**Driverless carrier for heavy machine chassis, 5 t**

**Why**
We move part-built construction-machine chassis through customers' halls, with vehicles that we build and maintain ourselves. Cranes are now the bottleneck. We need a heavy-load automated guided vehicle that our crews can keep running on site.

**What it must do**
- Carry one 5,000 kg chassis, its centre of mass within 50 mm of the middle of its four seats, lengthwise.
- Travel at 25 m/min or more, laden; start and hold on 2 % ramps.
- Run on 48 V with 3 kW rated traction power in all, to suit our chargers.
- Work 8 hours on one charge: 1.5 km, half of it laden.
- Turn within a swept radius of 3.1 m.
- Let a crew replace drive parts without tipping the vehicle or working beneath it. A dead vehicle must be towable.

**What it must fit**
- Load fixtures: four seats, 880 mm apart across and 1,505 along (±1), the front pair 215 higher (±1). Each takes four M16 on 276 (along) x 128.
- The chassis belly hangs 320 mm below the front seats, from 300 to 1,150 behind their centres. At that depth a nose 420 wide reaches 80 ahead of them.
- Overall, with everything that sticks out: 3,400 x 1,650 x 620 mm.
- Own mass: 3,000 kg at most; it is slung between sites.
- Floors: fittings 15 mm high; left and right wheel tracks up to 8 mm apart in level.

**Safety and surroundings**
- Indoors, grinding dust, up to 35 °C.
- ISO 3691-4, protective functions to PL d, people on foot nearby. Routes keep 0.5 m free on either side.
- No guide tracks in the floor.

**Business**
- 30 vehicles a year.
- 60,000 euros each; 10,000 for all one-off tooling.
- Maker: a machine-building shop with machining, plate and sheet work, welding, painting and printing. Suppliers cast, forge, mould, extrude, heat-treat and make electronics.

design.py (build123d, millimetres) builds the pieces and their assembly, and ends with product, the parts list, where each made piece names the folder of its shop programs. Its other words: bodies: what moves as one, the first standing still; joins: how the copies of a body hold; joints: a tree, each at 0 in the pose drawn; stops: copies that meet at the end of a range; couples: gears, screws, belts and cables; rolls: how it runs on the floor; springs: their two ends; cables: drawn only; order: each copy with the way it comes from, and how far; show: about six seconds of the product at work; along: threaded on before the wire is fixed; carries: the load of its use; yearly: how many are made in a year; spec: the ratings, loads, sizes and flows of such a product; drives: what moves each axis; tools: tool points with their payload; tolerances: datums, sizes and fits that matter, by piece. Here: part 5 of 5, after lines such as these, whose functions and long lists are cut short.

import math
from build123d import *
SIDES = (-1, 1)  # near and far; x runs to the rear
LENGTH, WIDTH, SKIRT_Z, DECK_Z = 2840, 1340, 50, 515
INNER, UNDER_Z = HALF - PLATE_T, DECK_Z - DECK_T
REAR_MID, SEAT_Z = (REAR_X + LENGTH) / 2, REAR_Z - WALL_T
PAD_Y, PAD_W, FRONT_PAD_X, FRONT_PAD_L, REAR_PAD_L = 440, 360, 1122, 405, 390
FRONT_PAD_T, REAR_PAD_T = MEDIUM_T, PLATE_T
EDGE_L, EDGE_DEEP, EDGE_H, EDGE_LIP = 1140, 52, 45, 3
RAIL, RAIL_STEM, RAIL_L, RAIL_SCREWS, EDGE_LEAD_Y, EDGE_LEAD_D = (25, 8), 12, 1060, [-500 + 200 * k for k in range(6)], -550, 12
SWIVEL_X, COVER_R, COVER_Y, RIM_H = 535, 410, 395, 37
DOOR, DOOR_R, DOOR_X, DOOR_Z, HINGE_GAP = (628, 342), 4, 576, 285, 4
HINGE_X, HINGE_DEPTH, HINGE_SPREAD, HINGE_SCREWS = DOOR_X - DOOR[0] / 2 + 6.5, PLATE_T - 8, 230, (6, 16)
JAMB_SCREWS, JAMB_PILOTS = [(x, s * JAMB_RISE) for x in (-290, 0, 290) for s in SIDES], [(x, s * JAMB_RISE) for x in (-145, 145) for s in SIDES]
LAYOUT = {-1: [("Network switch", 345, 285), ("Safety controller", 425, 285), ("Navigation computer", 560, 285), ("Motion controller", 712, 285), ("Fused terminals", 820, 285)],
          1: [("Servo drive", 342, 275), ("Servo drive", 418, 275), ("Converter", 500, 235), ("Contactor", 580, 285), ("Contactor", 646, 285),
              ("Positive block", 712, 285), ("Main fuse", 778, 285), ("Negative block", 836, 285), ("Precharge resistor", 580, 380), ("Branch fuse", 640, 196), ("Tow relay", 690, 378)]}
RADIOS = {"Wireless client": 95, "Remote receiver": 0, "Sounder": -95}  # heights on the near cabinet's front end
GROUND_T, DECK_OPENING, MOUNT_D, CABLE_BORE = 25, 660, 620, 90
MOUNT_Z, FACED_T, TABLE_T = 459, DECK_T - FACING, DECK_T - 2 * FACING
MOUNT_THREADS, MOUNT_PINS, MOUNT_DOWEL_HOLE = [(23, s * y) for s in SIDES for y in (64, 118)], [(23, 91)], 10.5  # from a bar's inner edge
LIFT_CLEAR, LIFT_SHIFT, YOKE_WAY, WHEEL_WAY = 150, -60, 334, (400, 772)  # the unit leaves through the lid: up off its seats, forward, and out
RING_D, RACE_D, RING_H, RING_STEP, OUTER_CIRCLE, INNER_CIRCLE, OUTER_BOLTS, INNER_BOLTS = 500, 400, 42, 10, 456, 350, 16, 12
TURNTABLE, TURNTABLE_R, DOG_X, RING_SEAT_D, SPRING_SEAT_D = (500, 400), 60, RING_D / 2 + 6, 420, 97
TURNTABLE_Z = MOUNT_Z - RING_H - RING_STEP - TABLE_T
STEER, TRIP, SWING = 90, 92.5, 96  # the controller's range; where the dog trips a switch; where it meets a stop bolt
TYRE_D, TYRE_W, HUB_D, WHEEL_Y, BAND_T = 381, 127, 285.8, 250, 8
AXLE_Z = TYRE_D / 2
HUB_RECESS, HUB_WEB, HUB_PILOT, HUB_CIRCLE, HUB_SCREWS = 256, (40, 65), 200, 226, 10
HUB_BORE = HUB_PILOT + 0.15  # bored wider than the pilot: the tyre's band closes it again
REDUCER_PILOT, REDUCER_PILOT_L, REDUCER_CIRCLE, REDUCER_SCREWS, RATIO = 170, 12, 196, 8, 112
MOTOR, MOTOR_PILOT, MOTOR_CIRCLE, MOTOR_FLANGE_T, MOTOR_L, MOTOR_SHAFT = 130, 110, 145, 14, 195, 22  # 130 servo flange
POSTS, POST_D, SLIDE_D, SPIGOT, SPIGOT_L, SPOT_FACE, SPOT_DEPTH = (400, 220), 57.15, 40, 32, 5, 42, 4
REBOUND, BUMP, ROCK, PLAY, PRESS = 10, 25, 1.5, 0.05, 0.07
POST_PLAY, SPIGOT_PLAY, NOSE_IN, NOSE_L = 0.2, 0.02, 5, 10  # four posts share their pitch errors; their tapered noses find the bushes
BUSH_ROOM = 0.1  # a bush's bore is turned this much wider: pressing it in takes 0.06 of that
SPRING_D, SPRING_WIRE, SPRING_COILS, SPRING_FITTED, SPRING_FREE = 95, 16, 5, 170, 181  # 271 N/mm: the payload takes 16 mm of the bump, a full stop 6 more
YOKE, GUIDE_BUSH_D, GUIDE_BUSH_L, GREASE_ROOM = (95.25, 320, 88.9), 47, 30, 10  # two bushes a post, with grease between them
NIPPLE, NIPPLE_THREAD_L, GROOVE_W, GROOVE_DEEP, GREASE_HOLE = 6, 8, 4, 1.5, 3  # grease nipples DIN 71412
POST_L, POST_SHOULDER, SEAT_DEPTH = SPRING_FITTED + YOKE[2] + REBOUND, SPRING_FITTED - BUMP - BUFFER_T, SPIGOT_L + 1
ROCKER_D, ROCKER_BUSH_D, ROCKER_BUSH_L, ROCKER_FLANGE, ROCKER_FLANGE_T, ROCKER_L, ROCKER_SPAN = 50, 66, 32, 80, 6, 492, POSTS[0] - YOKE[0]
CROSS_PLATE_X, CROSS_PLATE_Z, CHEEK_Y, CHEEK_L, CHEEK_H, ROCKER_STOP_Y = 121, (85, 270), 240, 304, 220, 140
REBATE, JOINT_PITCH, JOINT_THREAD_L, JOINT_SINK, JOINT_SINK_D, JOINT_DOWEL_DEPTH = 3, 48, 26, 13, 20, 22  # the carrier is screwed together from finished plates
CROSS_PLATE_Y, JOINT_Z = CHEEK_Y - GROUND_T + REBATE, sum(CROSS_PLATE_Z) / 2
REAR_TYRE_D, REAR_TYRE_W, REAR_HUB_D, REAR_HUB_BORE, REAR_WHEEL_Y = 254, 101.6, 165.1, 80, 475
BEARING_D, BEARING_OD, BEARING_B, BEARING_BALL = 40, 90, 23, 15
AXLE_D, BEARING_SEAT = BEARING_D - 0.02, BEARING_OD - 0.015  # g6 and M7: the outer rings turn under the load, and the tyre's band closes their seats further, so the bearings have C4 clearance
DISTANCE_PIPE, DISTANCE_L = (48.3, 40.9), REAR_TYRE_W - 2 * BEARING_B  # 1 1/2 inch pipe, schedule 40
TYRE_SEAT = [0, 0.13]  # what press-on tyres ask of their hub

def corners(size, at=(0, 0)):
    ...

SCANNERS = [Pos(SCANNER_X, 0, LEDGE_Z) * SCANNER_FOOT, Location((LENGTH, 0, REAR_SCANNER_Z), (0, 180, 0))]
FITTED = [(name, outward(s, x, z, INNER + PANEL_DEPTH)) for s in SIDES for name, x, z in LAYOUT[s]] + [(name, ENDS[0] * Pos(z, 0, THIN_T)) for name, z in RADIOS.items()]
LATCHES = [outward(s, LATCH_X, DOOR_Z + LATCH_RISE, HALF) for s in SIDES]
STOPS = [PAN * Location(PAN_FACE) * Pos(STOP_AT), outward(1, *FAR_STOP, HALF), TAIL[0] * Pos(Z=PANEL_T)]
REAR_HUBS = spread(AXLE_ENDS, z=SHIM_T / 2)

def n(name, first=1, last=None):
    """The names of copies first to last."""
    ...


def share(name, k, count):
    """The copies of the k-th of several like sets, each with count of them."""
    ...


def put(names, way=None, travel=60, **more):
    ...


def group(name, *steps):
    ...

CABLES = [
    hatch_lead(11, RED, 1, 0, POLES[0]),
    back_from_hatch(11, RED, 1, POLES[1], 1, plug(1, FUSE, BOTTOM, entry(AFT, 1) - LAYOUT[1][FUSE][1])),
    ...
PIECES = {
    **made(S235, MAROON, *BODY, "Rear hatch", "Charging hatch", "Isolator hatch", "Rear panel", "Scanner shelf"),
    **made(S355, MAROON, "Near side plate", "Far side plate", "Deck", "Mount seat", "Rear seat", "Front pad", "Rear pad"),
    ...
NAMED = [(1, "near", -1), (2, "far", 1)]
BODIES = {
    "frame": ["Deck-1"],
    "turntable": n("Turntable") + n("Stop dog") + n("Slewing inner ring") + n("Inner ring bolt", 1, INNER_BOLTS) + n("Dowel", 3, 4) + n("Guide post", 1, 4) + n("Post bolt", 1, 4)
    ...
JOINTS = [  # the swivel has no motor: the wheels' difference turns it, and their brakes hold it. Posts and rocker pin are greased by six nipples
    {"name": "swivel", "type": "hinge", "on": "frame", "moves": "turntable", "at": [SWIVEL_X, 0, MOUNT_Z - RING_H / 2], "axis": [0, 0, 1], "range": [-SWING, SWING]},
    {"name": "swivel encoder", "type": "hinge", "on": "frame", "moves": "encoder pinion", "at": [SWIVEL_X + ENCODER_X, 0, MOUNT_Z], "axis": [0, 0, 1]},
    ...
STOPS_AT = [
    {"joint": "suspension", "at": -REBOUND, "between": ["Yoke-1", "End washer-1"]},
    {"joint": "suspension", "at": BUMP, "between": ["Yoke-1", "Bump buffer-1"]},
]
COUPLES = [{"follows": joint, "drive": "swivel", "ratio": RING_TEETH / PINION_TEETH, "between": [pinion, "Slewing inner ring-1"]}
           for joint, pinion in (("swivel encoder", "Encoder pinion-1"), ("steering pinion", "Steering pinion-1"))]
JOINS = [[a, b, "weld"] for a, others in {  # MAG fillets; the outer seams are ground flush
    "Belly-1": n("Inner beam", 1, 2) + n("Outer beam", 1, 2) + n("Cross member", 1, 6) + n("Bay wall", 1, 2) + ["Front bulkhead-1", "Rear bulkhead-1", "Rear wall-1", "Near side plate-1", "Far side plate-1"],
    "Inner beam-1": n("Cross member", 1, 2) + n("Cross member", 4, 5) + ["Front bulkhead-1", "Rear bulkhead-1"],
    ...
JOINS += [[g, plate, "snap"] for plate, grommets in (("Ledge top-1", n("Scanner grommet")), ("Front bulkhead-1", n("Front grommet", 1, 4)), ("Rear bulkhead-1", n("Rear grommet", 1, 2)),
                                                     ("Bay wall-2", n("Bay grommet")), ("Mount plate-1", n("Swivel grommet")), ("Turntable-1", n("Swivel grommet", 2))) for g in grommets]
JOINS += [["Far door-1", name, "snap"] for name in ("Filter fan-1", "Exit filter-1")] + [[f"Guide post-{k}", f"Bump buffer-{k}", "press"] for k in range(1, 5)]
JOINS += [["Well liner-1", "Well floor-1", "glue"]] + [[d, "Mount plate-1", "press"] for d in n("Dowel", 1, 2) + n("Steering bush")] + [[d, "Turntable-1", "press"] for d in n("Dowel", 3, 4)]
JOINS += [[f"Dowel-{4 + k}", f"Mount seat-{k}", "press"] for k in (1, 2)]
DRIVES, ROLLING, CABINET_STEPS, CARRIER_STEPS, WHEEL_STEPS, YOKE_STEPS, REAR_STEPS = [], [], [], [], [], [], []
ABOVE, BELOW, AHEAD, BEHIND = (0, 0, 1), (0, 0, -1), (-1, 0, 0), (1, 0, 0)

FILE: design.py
for k, side, s in NAMED:
    out, inward, plate, door = (0, s, 0), (0, -s, 0), f"{side.title()} side plate-1", f"{side.title()} door-1"
    ends = ["Radio end-1", "Cabinet end-1"] if s < 0 else n("Cabinet end", 2, 3)
    ribs = share("Door rib", k, 2) + n("Latch rib", k)
    button = n("Stop button body", k) + n("Stop button nut", k) + n("Stop button contacts", k)
    BODIES |= {
        f"{side} wheel": n("Reducer output", k) + n("Drive hub", k) + n("Drive tyre band", k) + n("Drive tyre", k) + share("Hub screw", k, HUB_SCREWS),
        f"{side} rotor": n("Servo rotor", k) + n("Reducer input", k) + n("Input set screw", k),
        f"{side} door": [door] + ribs + button + n("Latch plate", k) + share("Latch screw", k, 2) + share("Hinge leaf", k, 2)
        + (n("Recess pan") + n("Recess cheek", 1, 2) + n("Touch screen") + n("Screen screw", 1, 4) if s < 0 else ["Filter fan-1", "Exit filter-1", "Brake release socket-1", "Release socket nut-1"]),
        f"{side} latch": n("Latch handle", k) + n("Latch button", k) + n("Latch tongue", k) + n("Tongue washer", k) + n("Tongue screw", k),
        f"{side} stop button": n("Stop button head", k),
    }
    JOINTS += [
        {"name": f"{side} wheel", "type": "hinge", "on": "carrier", "moves": f"{side} wheel", "at": [SWIVEL_X, s * (WHEEL_Y + TYRE_W / 2), AXLE_Z], "axis": [0, -1, 0]},
        {"name": f"{side} rotor", "type": "hinge", "on": "carrier", "moves": f"{side} rotor", "at": [SWIVEL_X, s * (CHEEK_Y - MOTOR_L / 2), AXLE_Z], "axis": [0, -1, 0]},
        {"name": f"{side} door", "type": "hinge", "on": "frame", "moves": f"{side} door", "at": [HINGE_X, s * (INNER + HINGE_DEPTH), DOOR_Z], "axis": [0, 0, s], "range": [0, 100], "after": {f"{side} latch": 90}},
        {"name": f"{side} latch", "type": "hinge", "on": f"{side} door", "moves": f"{side} latch", "at": list(LATCHES[k - 1].position), "axis": [0, 1, 0], "range": [0, 90],
         "holds_by": n("Latch handle", k) + n("Latch plate", k)},
        {"name": f"{side} stop button", "type": "slide", "on": f"{side} door", "moves": f"{side} stop button", "at": list(STOPS[k - 1].position), "axis": list(-STOPS[k - 1].z_axis.direction), "range": [0, 5],
         "holds_by": n("Stop button head", k) + n("Stop button body", k)},
    ]
    STOPS_AT += [{"joint": "swivel", "at": s * SWING, "between": ["Stop dog-1", f"Swivel stop bolt-{k}"]},
                 {"joint": "rocker", "at": s * ROCK, "between": [f"Rocker stop bolt-{2 + k}", "Yoke-2"]}]
    COUPLES += [{"follows": f"{side} rotor", "drive": f"{side} wheel", "ratio": -RATIO, "between": n("Reducer input", k) + n("Reducer output", k), "unit": True}]
    DRIVES += [{"joint": f"{side} wheel", "by": n("Servo motor", k) + n("Servo rotor", k), "rated": 480, "peak": 1200, "speed": 160, "brake": True}]
    JOINS += [[plate, b, "weld"] for b in ["Deck-1", "Front wall-1", "Ledge front-1", "Ledge top-1", "Front bulkhead-1", "Rear bulkhead-1", "Rear wall-1", "Rear seat-1", "Well floor-1"]
              + n("Outer beam", k) + n("Tower wall", k) + n("Edge strip", k) + n("Hatch frame", k) + share("Boss", k, 2)]
    JOINS += [[f"Notch wall-{k}", b, "weld"] for b in (f"Tower wall-{k}", f"Tower rib-{k}", "Front bulkhead-1")]
    JOINS += [[f"Outer beam-{k}", f"Cross member-{2 * k - 1 + j}", "weld"] for j in (0, 3)]
    JOINS += [[f"Cabinet shell-{k}", b, "weld"] for b in ends + share("Panel boss", k, 4)]
    JOINS += [[f"Cabinet shell-{k}", b, "snap"] for b in share("Cable entry", k, 4)]
    JOINS += [[f"Cabinet jamb-{k}", f"Seal collar-{k}", "weld"], [f"Seal collar-{k}", f"Door seal-{k}", "glue"]] + [[door, b, "weld"] for b in share("Hinge leaf", k, 2) + ribs]
    JOINS += [[ribs[2], b, "weld"] for b in ribs[:2]]
    JOINS += [[f"Fork top-{k}", b, "weld"] for b in share("Fork cheek", k, 2)]
    JOINS += [[plate, b, "press"] for b in share("Cabinet dowel", k, 2)] + [[f"Carrier cheek-{k}", b, "press"] for b in share("Carrier dowel", k, 2)]
    JOINS += [[f"Rocker bush-{k}", b, "press"] for b in n("Carrier cross plate", k) + n("Rocker wiper", k)] + [[f"Drive hub-{k}", f"Drive tyre band-{k}", "press"]]
    JOINS += [[f"Yoke-{k}", b, "press"] for b in share("Guide bush", k, 4) + share("Guide wiper", k, 4)]

    units = [f"{name}-{[u[0] for u in LAYOUT[s][:j + 1]].count(name)}" for j, (name, _, _) in enumerate(LAYOUT[s])]
    first = 1 if s < 0 else 2 * len(LAYOUT[-1]) + 1
    facing = tuple(STOPS[k - 1].z_axis.direction)
    behind = tuple(-v for v in facing)
    CABINET_STEPS += [
        group(f"{side} panel", put(["Control panel-1" if s < 0 else "Power panel-1"]), put(units, out), put(n("Unit screw", first, first + 2 * len(units) - 1), out, 130),
              *([put(n("Standoff", 1, 4), out), put(n("Output board"), out), put(n("Board screw", 1, 4), out)] if s > 0 else [])),
        group(f"{side} door", put([door]), put(ribs[:2], inward), put(ribs[2:], inward),
              put(share("Hinge leaf", k, 2)[:1] + share("Hinge block", k, 2)[:1], inward), put(share("Hinge leaf", k, 2)[1:] + share("Hinge block", k, 2)[1:], inward),
              *([put(n("Recess cheek", 1, 2), inward), put(n("Recess pan"), inward), put(n("Touch screen"), facing), put(n("Screen screw", 1, 4), behind)] if s < 0 else
                [put(n("Filter fan") + n("Exit filter"), out), put(n("Brake release socket"), inward), put(n("Release socket nut"), out)]),
              put(n("Stop button body", k) + n("Stop button head", k), facing), put(n("Stop button nut", k), behind), put(n("Stop button contacts", k), behind),
              put(n("Latch plate", k) + n("Latch handle", k) + n("Latch button", k), out), put(share("Latch screw", k, 2), inward)),
        group(f"{side} cabinet", put(n("Cabinet shell", k)), put(share("Panel boss", k, 4), out, 200), put(ends[:1], AHEAD), put(ends[1:], BEHIND),
              put(share("Cable entry", k, 4), inward), put([f"@{side} panel"], out, 220), put(share("Panel screw", k, 4), out, 200),
              *([put([f"{name}-1" for name in RADIOS], AHEAD), put(n("Unit screw", 2 * len(FITTED) - 2 * len(RADIOS) + 1, 2 * len(FITTED)), AHEAD)] if s < 0 else [])),
        group(f"{side} doorway", put(n("Cabinet jamb", k)), put(n("Seal collar", k), out), put(n("Door seal", k), out), put([f"@{side} door"], out, 100),
              put(share("Hinge screw", k, 4), inward), put(n("Latch tongue", k), inward), put(n("Tongue washer", k), inward), put(n("Tongue screw", k), inward)),
        put(share("Cabinet dowel", k, 2), inward),
        {"put": [f"@{side} doorway"], "path": [[0, -s * 80, 0], [0, 0, -500]]},
        {"put": [f"@{side} cabinet"], "path": [[0, -s * 80, 0], [0, 0, -500]]},
        put(share("Cabinet screw", k, len(JAMB_SCREWS)), path=[[0, -s * 240, 0], [0, 0, -500]]),
    ]
    end = AHEAD if s < 0 else BEHIND  # of the k-th cross plate and yoke
    CARRIER_STEPS += [
        group(f"{side} drive", put(n("Carrier cheek", k)), put(n("Reducer housing", k) + n("Reducer input", k) + n("Reducer output", k), out), put(share("Reducer screw", k, REDUCER_SCREWS), inward),
              put(n("Servo motor", k) + n("Servo rotor", k), inward), put(share("Motor screw", k, 4), inward, 200), put(n("Input set screw", k), (-s, 0, 0), 150)),
        group(f"cross plate {k}", put(n("Carrier cross plate", k)), put(n("Rocker bush", k) + share("Rocker stop bolt", k, 2), end), put(n("Rocker wiper", k), (-s, 0, 0)),
              put(n("Rocker nipple", k) + n("Large clip", k) + n("Small clip", k), ABOVE), put(n("Clip screw", k) + n("Clip screw", 4 + k), ABOVE)),
    ]
    WHEEL_STEPS += [
        put(share("Carrier screw", k, 8), out), put(share("Carrier dowel", k, 2), out),
        group(f"{side} wheel", put(n("Drive hub", k)), put(n("Drive tyre band", k) + n("Drive tyre", k), out, 140)),
        put([f"@{side} wheel"], out, 140), put(share("Hub screw", k, HUB_SCREWS), out, 110),
    ]
    YOKE_STEPS += [
        group(f"yoke {k}", put(n("Yoke", k)), *[put(share(name, k, 4)[j::2], way) for name in ("Guide bush", "Guide wiper") for j, way in enumerate((ABOVE, BELOW))],
              put(n("Guide nipple", 2 * k - 1), out), put(n("Guide nipple", 2 * k), inward)),
        put([f"@yoke {k}"], end, 110), put(n("End washer", 4 + k), end), put(n("End bolt", 4 + k), end),
    ]
    fork = []
    for j, twin, way, back in ((2 * k - 1, "outer", out, inward), (2 * k, "inner", inward, out)):
        wheel, tyre = f"{side} {twin} rear wheel", n("Rear tyre band", j) + n("Rear tyre", j)
        BODIES[wheel] = n("Rear hub", j) + tyre + share("Bearing outer ring", j, 2)
        JOINTS += [{"name": wheel, "type": "hinge", "on": "frame", "moves": wheel, "at": list((REAR_HUBS[j - 1] * Pos(Z=REAR_TYRE_W / 2)).position), "axis": [0, -1, 0]}]
        JOINS += [[f"Rear hub-{j}", b, "press"] for b in tyre[:1] + share("Bearing outer ring", j, 2)]
        ROLLING += [[wheel, tyre[1]]]
        REAR_STEPS += [group(wheel, put(n("Rear hub", j)), put(tyre, way, 110), put(n("Bearing outer ring", 2 * j - 1) + n("Bearing inner ring", 2 * j - 1), back),
                             put(n("Distance tube", j), way, 90), put(n("Bearing outer ring", 2 * j) + n("Bearing inner ring", 2 * j), way), put(n("Shim pack", j), way))]
        fork += [put(n("End washer", 6 + j), way), put(n("End bolt", 6 + j), way)]
    ROLLING += [[f"{side} wheel", f"Drive tyre-{k}"]]
    REAR_STEPS += [
        group(f"{side} rear set", put(n("Fork top", k)), put(share("Fork cheek", k, 2), BELOW), put([f"@{side} inner rear wheel"], BELOW, 200), put(n("Shim pack", 4 + k), out, 40),
              put([f"@{side} outer rear wheel"], BELOW, 260), put(n("Rear axle", k), out, 270), *fork),
        put([f"@{side} rear set"], BELOW, 260), put(share("Fork bolt", k, 4), BELOW, 260),
    ]

# Between these steps, body and turntable are stress-relieved, and the forks are welded on a mandrel; each weldment is deburred, machined and painted before anything else goes on it;
# the cabinets are bedded on sealant; and the cables go in with their clips, before battery and covers
ORDER = [
    put(n("Belly")), put(n("Inner beam", 1, 2) + n("Outer beam", 1, 2), ABOVE), put(n("Cross member", 1, 6), ABOVE, 120),
    put(n("Front bulkhead"), AHEAD), put(n("Rear bulkhead"), BEHIND), put(n("Bay wall", 1, 2), ABOVE, 260),
    *[step for k, side, s in NAMED for step in (group(f"{side} side", put([f"{side.title()} side plate-1"]), put(share("Boss", k, 2), (0, -s, 0)), put(n("Hatch frame", k), (0, -s, 0))),
                                                put([f"@{side} side"], (0, s, 0)))],
    put(n("Well floor"), ABOVE, 350), put(n("Notch wall", 1, 2), ABOVE, 330), put(n("Tower rib", 1, 2), ABOVE, 330), put(n("Tower wall", 1, 2), BEHIND),
    put(n("Rear wall"), BEHIND), put(n("Bumper beam"), BEHIND), put(n("Rear seat"), ABOVE), put(n("Edge strip", 1, 2), ABOVE),
    put(n("Ledge front"), AHEAD), put(n("Boss", 5), BEHIND), put(n("Ledge top"), AHEAD, 250), put(n("Front wall"), ABOVE, 310),
    put(n("Window frame", 1, 2), BEHIND), put(n("Pocket floor", 1, 2), ABOVE), group("deck", put(n("Deck")), put(n("Mount seat", 1, 2), BELOW)), put(["@deck"], ABOVE, 100),
    put(n("Scanner grommet"), BELOW), put(n("Front grommet", 1, 4), AHEAD), put(n("Rear grommet", 1, 2), BEHIND), put(n("Bay grommet"), (0, -1, 0)),
    put(n("Bundle clip", 1, 5), BELOW, UNDER_Z), put(n("Wall clip screw", 1, 5), AHEAD), put(n("Pair clip", 1, 4) + n("Lead clip", 1, 2), path=[[0, 0, -20], [40, 0, 0], [0, 0, -UNDER_Z]]),
    put(n("Wall clip screw", 6, 11), BELOW, UNDER_Z),
    put(n("Lead clip", 3, 8), (0, 1, 0)), put(n("Wall clip screw", 12, 17), (0, 1, 0)), put(n("Lead clip", 9, 10), (0, -1, 0)), put(n("Wall clip screw", 18, 19), (0, -1, 0)),
    put(n("Scanner wedge"), ABOVE), put(n("Safety scanner") + n("Scanner window") + n("Scanner display"), ABOVE), put(n("Scanner screw", 1, 4), -SCANNERS[0].z_axis.direction, 140),

    group("bumper", put(n("Safety edge")), put(n("Edge rail"), (0, 1, 0), EDGE_L)), put(["@bumper"], AHEAD), put(n("Rail screw", 1, len(RAIL_SCREWS)), BEHIND),
    group("rear bumper", put(n("Rear bumper")), put(n("Edge rail", 2), (0, -1, 0), EDGE_L)), put(["@rear bumper"], BEHIND),
    put(n("Rear rail screw", 1, 2) + n("Rear rail screw", 5, 6), path=[[-90, 0, 0], [0, 0, -200]]), put(n("Rear rail screw", 3, 4), path=[[-110, 0, 0], [0, 0, 300]]),
    group("rear guard", put(n("Rear panel")), put(n("Scanner shelf"), BELOW), put(n("Safety scanner", 2) + n("Scanner window", 2) + n("Scanner display", 2), BELOW), put(n("Rear scanner screw", 1, 4), ABOVE, 110),
          put(n("Stop button body", 3) + n("Stop button head", 3), BEHIND), put(n("Reset barrel") + n("Reset button"), BEHIND),
          *[put(n("Key switch barrel", k) + n("Key switch lock", k), BEHIND) for k in (1, 2)], put(n("Stop button nut", 3) + n("Reset nut") + n("Key switch nut", 1, 2), AHEAD),
          put(n("Stop button contacts", 3) + n("Reset contacts") + n("Key switch contacts", 1, 2), AHEAD)),
    put(["@rear guard"], BEHIND), put(n("Rear panel screw", 1, 4), BEHIND),
    *CABINET_STEPS,
    *CARRIER_STEPS,
    group("wheel set", put(["@near drive"]), put(["@cross plate 1"], AHEAD), put(["@cross plate 2"], BEHIND), put(["@far drive"], (0, 1, 0), 220), *WHEEL_STEPS, put(n("Rocker pin"), AHEAD, 420), *YOKE_STEPS),
    group("mount", put(n("Mount plate")), put(n("Dowel", 1, 2), ABOVE), put(n("Swivel stop bolt", 1, 2), BELOW), put(n("Limit switch", 1, 2), ABOVE), put(n("Swivel grommet"), ABOVE),
          put(n("Large clip", 3, 4) + n("Small clip", 3, 4), ABOVE), put(n("Clip screw", 3, 4) + n("Clip screw", 7, 8), ABOVE),
          put(n("Steering bush"), ABOVE), put(n("Steering pinion"), BELOW), put(n("Steering shim"), ABOVE), put(n("Steering circlip"), ABOVE)),
    group("drive unit", put(n("Turntable")), put(n("Stop dog"), BEHIND), put(n("Swivel grommet", 2), ABOVE), put(n("Dowel", 3, 4), BELOW), put(n("Guide post", 1, 4), BELOW), put(n("Post bolt", 1, 4), ABOVE),
          put(n("Slewing outer ring") + n("Slewing inner ring"), ABOVE), put(n("Inner ring bolt", 1, INNER_BOLTS), BELOW, 280), put(n("Bump buffer", 1, 4), BELOW, 150), put(n("Spring", 1, 4), BELOW, 280),
          put(["@wheel set"], BELOW, 300), put(n("End washer", 1, 4), BELOW), put(n("End bolt", 1, 4), BELOW, 130), put(["@mount"], ABOVE), put(n("Outer ring bolt", 1, OUTER_BOLTS), ABOVE)),
    put(n("Dowel", 5, 6), ABOVE), put(["@drive unit"], path=[[0, 0, LIFT_CLEAR], [LIFT_SHIFT, 0, 0], [0, 0, DECK_Z]]), put(n("Mount bolt", 1, 2 * len(MOUNT_THREADS)) + n("Tow lock bolt"), ABOVE),
    group("encoder", put(n("Encoder plate")), put(n("Swivel encoder") + n("Encoder shaft"), ABOVE), put(n("Encoder screw", 1, 4), ABOVE), put(n("Encoder pinion"), BELOW), put(n("Pinion set screw"), BEHIND, 40)),
    put(["@encoder"], ABOVE, 100), put(n("Encoder plate washer", 1, 4), ABOVE), put(n("Encoder plate screw", 1, 4), ABOVE),
    *REAR_STEPS,
    put(n("Navigation lidar", 1, 2), ABOVE, 100), put(n("Lidar screw", 1, 8), ABOVE),
    put(n("Battery"), ABOVE, 270), put(n("Battery screw", 1, 4), ABOVE, 270), put(n("Rear hatch"), ABOVE), put(n("Rear hatch screw", 1, 4), ABOVE),
    put(n("Front pad", 1, 2) + n("Rear pad", 1, 2), ABOVE), put(n("Pad screw", 1, 16), ABOVE), put(n("Well liner"), ABOVE, 380), put(n("Antenna", 1, 2), BEHIND),
    put(n("Window gasket", 1, 2), AHEAD), put(n("Window", 1, 2), AHEAD), put(n("Window sleeve", 1, 8), AHEAD), put(n("Window washer", 1, 8), AHEAD), put(n("Window screw", 1, 8), AHEAD),
    group("charging hatch", put(n("Charging hatch")), put(n("Charging socket"), (0, -1, 0)), put(n("Socket screw", 1, 2), (0, 1, 0))),
    group("isolator hatch", put(n("Isolator hatch")), put(n("Isolator") + n("Isolator knob"), (0, 1, 0), 100), put(n("Isolator screw", 1, 4), (0, -1, 0))),
    put(["@charging hatch"], (0, -1, 0), 80), put(["@isolator hatch"], (0, 1, 0), 100),
    *[put(share(name, k, count), (0, s, 0)) for k, _, s in NAMED for name, count in (("Hatch washer", 4), ("Hatch screw", 4), ("Side pin", 2))],
    group("cover", put(n("Cover top")), put(n("Cover sleeve", 1, 2) + n("Cover leg", 1, 2), BELOW), put(n("Cover rear rim"), BELOW), put(n("Cover front rim"), BELOW), put(n("Cover ear", 1, 2), BELOW), put(n("Cover cheek", 1, 2), BELOW)),
    put(["@cover"], ABOVE), put(n("Cover front screw", 1, 2) + n("Cover side screw", 1, 2) + n("Cover rear screw", 1, 3), ABOVE),
]

PAYLOAD = 5000
PAD_TOPS = [(f"{name}-{k}", [x, s * PAD_Y, z]) for name, x, z in (("Front pad", FRONT_PAD_X, DECK_Z + FRONT_PAD_T), ("Rear pad", REAR_MID, SEAT_Z + REAR_PAD_T)) for k, _, s in NAMED]

product = {
    "name": "Heavy-load automated guided vehicle (AGV), 5 t",
    "yearly": 30,
    "pieces": PIECES,
    "bodies": BODIES,
    "joins": JOINS,
    "joints": JOINTS,
    "stops": STOPS_AT,
    "couples": COUPLES,
    "drives": DRIVES,
    "springs": [{"copy": f"Spring-{k}", "from": ["turntable", [x, y, TURNTABLE_Z]], "to": ["cradle", [x, y, TURNTABLE_Z - SPRING_FITTED]]}
                for k, (x, y) in enumerate(corners((POSTS[0], POSTS[1] - SPRING_D + SPRING_WIRE), (SWIVEL_X, 0)), 1)],
    "rolls": {"along": [-1, 0, 0], "wheels": ROLLING},
    "tools": [{"on": pad_name, "at": at, "payload_kg": PAYLOAD / 4} for pad_name, at in PAD_TOPS],
    "carries": [{"on": [pad_name for pad_name, _ in PAD_TOPS], "newtons": round(PAYLOAD * 9.81)}],
    "tolerances": {
        "Rear hub": {"general": "ISO 2768-mK", "datums": [[REAR_HUB_BORE / 2 + 2, 0, BEARING_B], [REAR_HUB_D / 2, 0, REAR_TYRE_W / 2]],
                     "features": [{"at": [BEARING_SEAT / 2, 0, z], "size": "JS7", "position": 0.04, "ra": 1.6} for z in (BEARING_B / 2, REAR_TYRE_W - BEARING_B / 2)]
                     + [{"at": [REAR_HUB_D / 2, 0, REAR_TYRE_W / 2], "size": TYRE_SEAT}, {"at": [REAR_HUB_BORE / 2 + 2, 0, REAR_TYRE_W - BEARING_B], "place": 0.04}]},
        "Distance tube": {"general": "ISO 2768-mK", "datums": [[sum(DISTANCE_PIPE) / 4, 0, 0]], "features": [{"at": [sum(DISTANCE_PIPE) / 4, 0, DISTANCE_L], "place": 0.04}]},
        "Drive hub": {"general": "ISO 2768-mK", "datums": [[HUB_PILOT / 2 + 5, 0, HUB_WEB[0]], [HUB_BORE / 2, 0, sum(HUB_WEB) / 2]],
                      "features": [{"at": [HUB_D / 2, 0, TYRE_W / 2], "size": TYRE_SEAT, "position": 0.1}, {"at": [HUB_BORE / 2, 0, sum(HUB_WEB) / 2], "size": "H8"}]},
        "Guide post": {"general": "ISO 2768-mK", "datums": [[(POST_D + SPIGOT) / 4, 0, 0], [(SPIGOT - SPIGOT_PLAY) / 2, 0, SPIGOT_L / 2]],
                       "features": [{"at": [(SPIGOT - SPIGOT_PLAY) / 2, 0, SPIGOT_L / 2], "size": "js6"}, {"at": [(SLIDE_D - POST_PLAY) / 2, 0, -SPRING_FITTED], "size": "h6", "position": 0.04, "ra": 0.4}]},
        "Carrier cheek": {"general": "ISO 2768-mK", "datums": [[0, CHEEK_H / 2 - 5, GROUND_T], [REDUCER_PILOT / 2, 0, GROUND_T / 2]],
                          "features": [{"at": [s * CROSS_PLATE_X, 0, REBATE / 2], "place": 0.05} for s in SIDES]},
        "Carrier cross plate": {"general": "ISO 2768-mK", "datums": [[ROCKER_BUSH_D, 0, 0], [ROCKER_BUSH_D / 2, 0, GROUND_T / 2]],
                                "features": [{"at": [ROCKER_BUSH_D / 2, 0, GROUND_T / 2], "size": "JS7"}] + [{"at": [s * CROSS_PLATE_Y, 0, 2], "place": 0.05} for s in SIDES]},
        "Guide bush": {"general": "ISO 2768-mK", "datums": [[(GUIDE_BUSH_D + SLIDE_D) / 4, 0, 0], [(GUIDE_BUSH_D + PRESS) / 2, 0, GUIDE_BUSH_L / 2]],
                       "features": [{"at": [(GUIDE_BUSH_D + PRESS) / 2, 0, GUIDE_BUSH_L / 2], "size": "js6", "ra": 1.6}, {"at": [(SLIDE_D + BUSH_ROOM) / 2, 0, GUIDE_BUSH_L / 2], "size": "H7", "position": 0.03, "ra": 0.8}]},
        "Rocker bush": {"general": "ISO 2768-mK", "datums": [[(ROCKER_FLANGE + ROCKER_BUSH_D) / 4, 0, 0], [(ROCKER_BUSH_D + PRESS) / 2, 0, -GROOVE_W]],
                        "features": [{"at": [(ROCKER_BUSH_D + PRESS) / 2, 0, -GROOVE_W], "size": "js6", "ra": 1.6}, {"at": [(ROCKER_D + BUSH_ROOM) / 2, 0, -GROOVE_W], "size": "H7", "position": 0.03, "ra": 0.8}]},
        "Yoke": {"general": "ISO 2768-mK", "datums": [[YOKE[0] / 2, POSTS[1] / 4, 0], [0, 0, YOKE[2] / 2]],
                 "features": [{"at": [GUIDE_BUSH_D / 2, s * POSTS[1] / 2, 0], "size": "JS7", "position": 0.04} for s in SIDES] + [{"at": [0, SLIDE_D / 2, 0], "size": "H7"}]},
        "Turntable": {"general": "ISO 2768-mK", "datums": [[(INNER_CIRCLE + RING_SEAT_D) / 4, 0, TABLE_T]],
                      "features": [{"at": [x + SPIGOT / 2, y, SEAT_DEPTH / 2], "size": "H7", "position": 0.05} for x, y in corners(POSTS)]
                      + [{"at": [x + (POST_D + SPIGOT) / 4, y, 0], "place": 0.1} for x, y in corners(POSTS)]},
        "Rocker pin": {"general": "ISO 2768-mK", "datums": [[(ROCKER_D + SLIDE_D) / 4, 0, -ROCKER_SPAN / 2], [(ROCKER_D - PLAY) / 2, 0, 0]],
                       "features": [{"at": [(ROCKER_D + SLIDE_D) / 4, 0, ROCKER_SPAN / 2], "place": 0.03}, {"at": [(ROCKER_D - PLAY) / 2, 0, 0], "size": "h6", "ra": 0.4}]
                       + [{"at": [(SLIDE_D - PLAY) / 2, 0, s * POSTS[0] / 2], "size": "h6", "position": 0.02} for s in SIDES]},
        "Rear axle": {"general": "ISO 2768-mK", "datums": [[AXLE_D / 2, 0, 0]], "features": [{"at": [AXLE_D / 2, 0, 0], "size": "js6", "ra": 0.8}]},
        "together": [["Carrier cheek", "Carrier cross plate"]],
    },
    "cables": CABLES,
    "order": ORDER,
    "show": [{"move": {"roll": 900}, "seconds": 1.8}, {"move": {"swivel": STEER}, "seconds": 1}, {"move": {"swivel": -STEER}, "seconds": 1.6}, {"move": {"swivel": 0}, "seconds": 0.8}, {"move": {"roll": 0}, "seconds": 1.8}],
    "spec": {"size": [3050, 1476, 555], "grams": 2500000, "volts": 48, "watts": 3000},
}
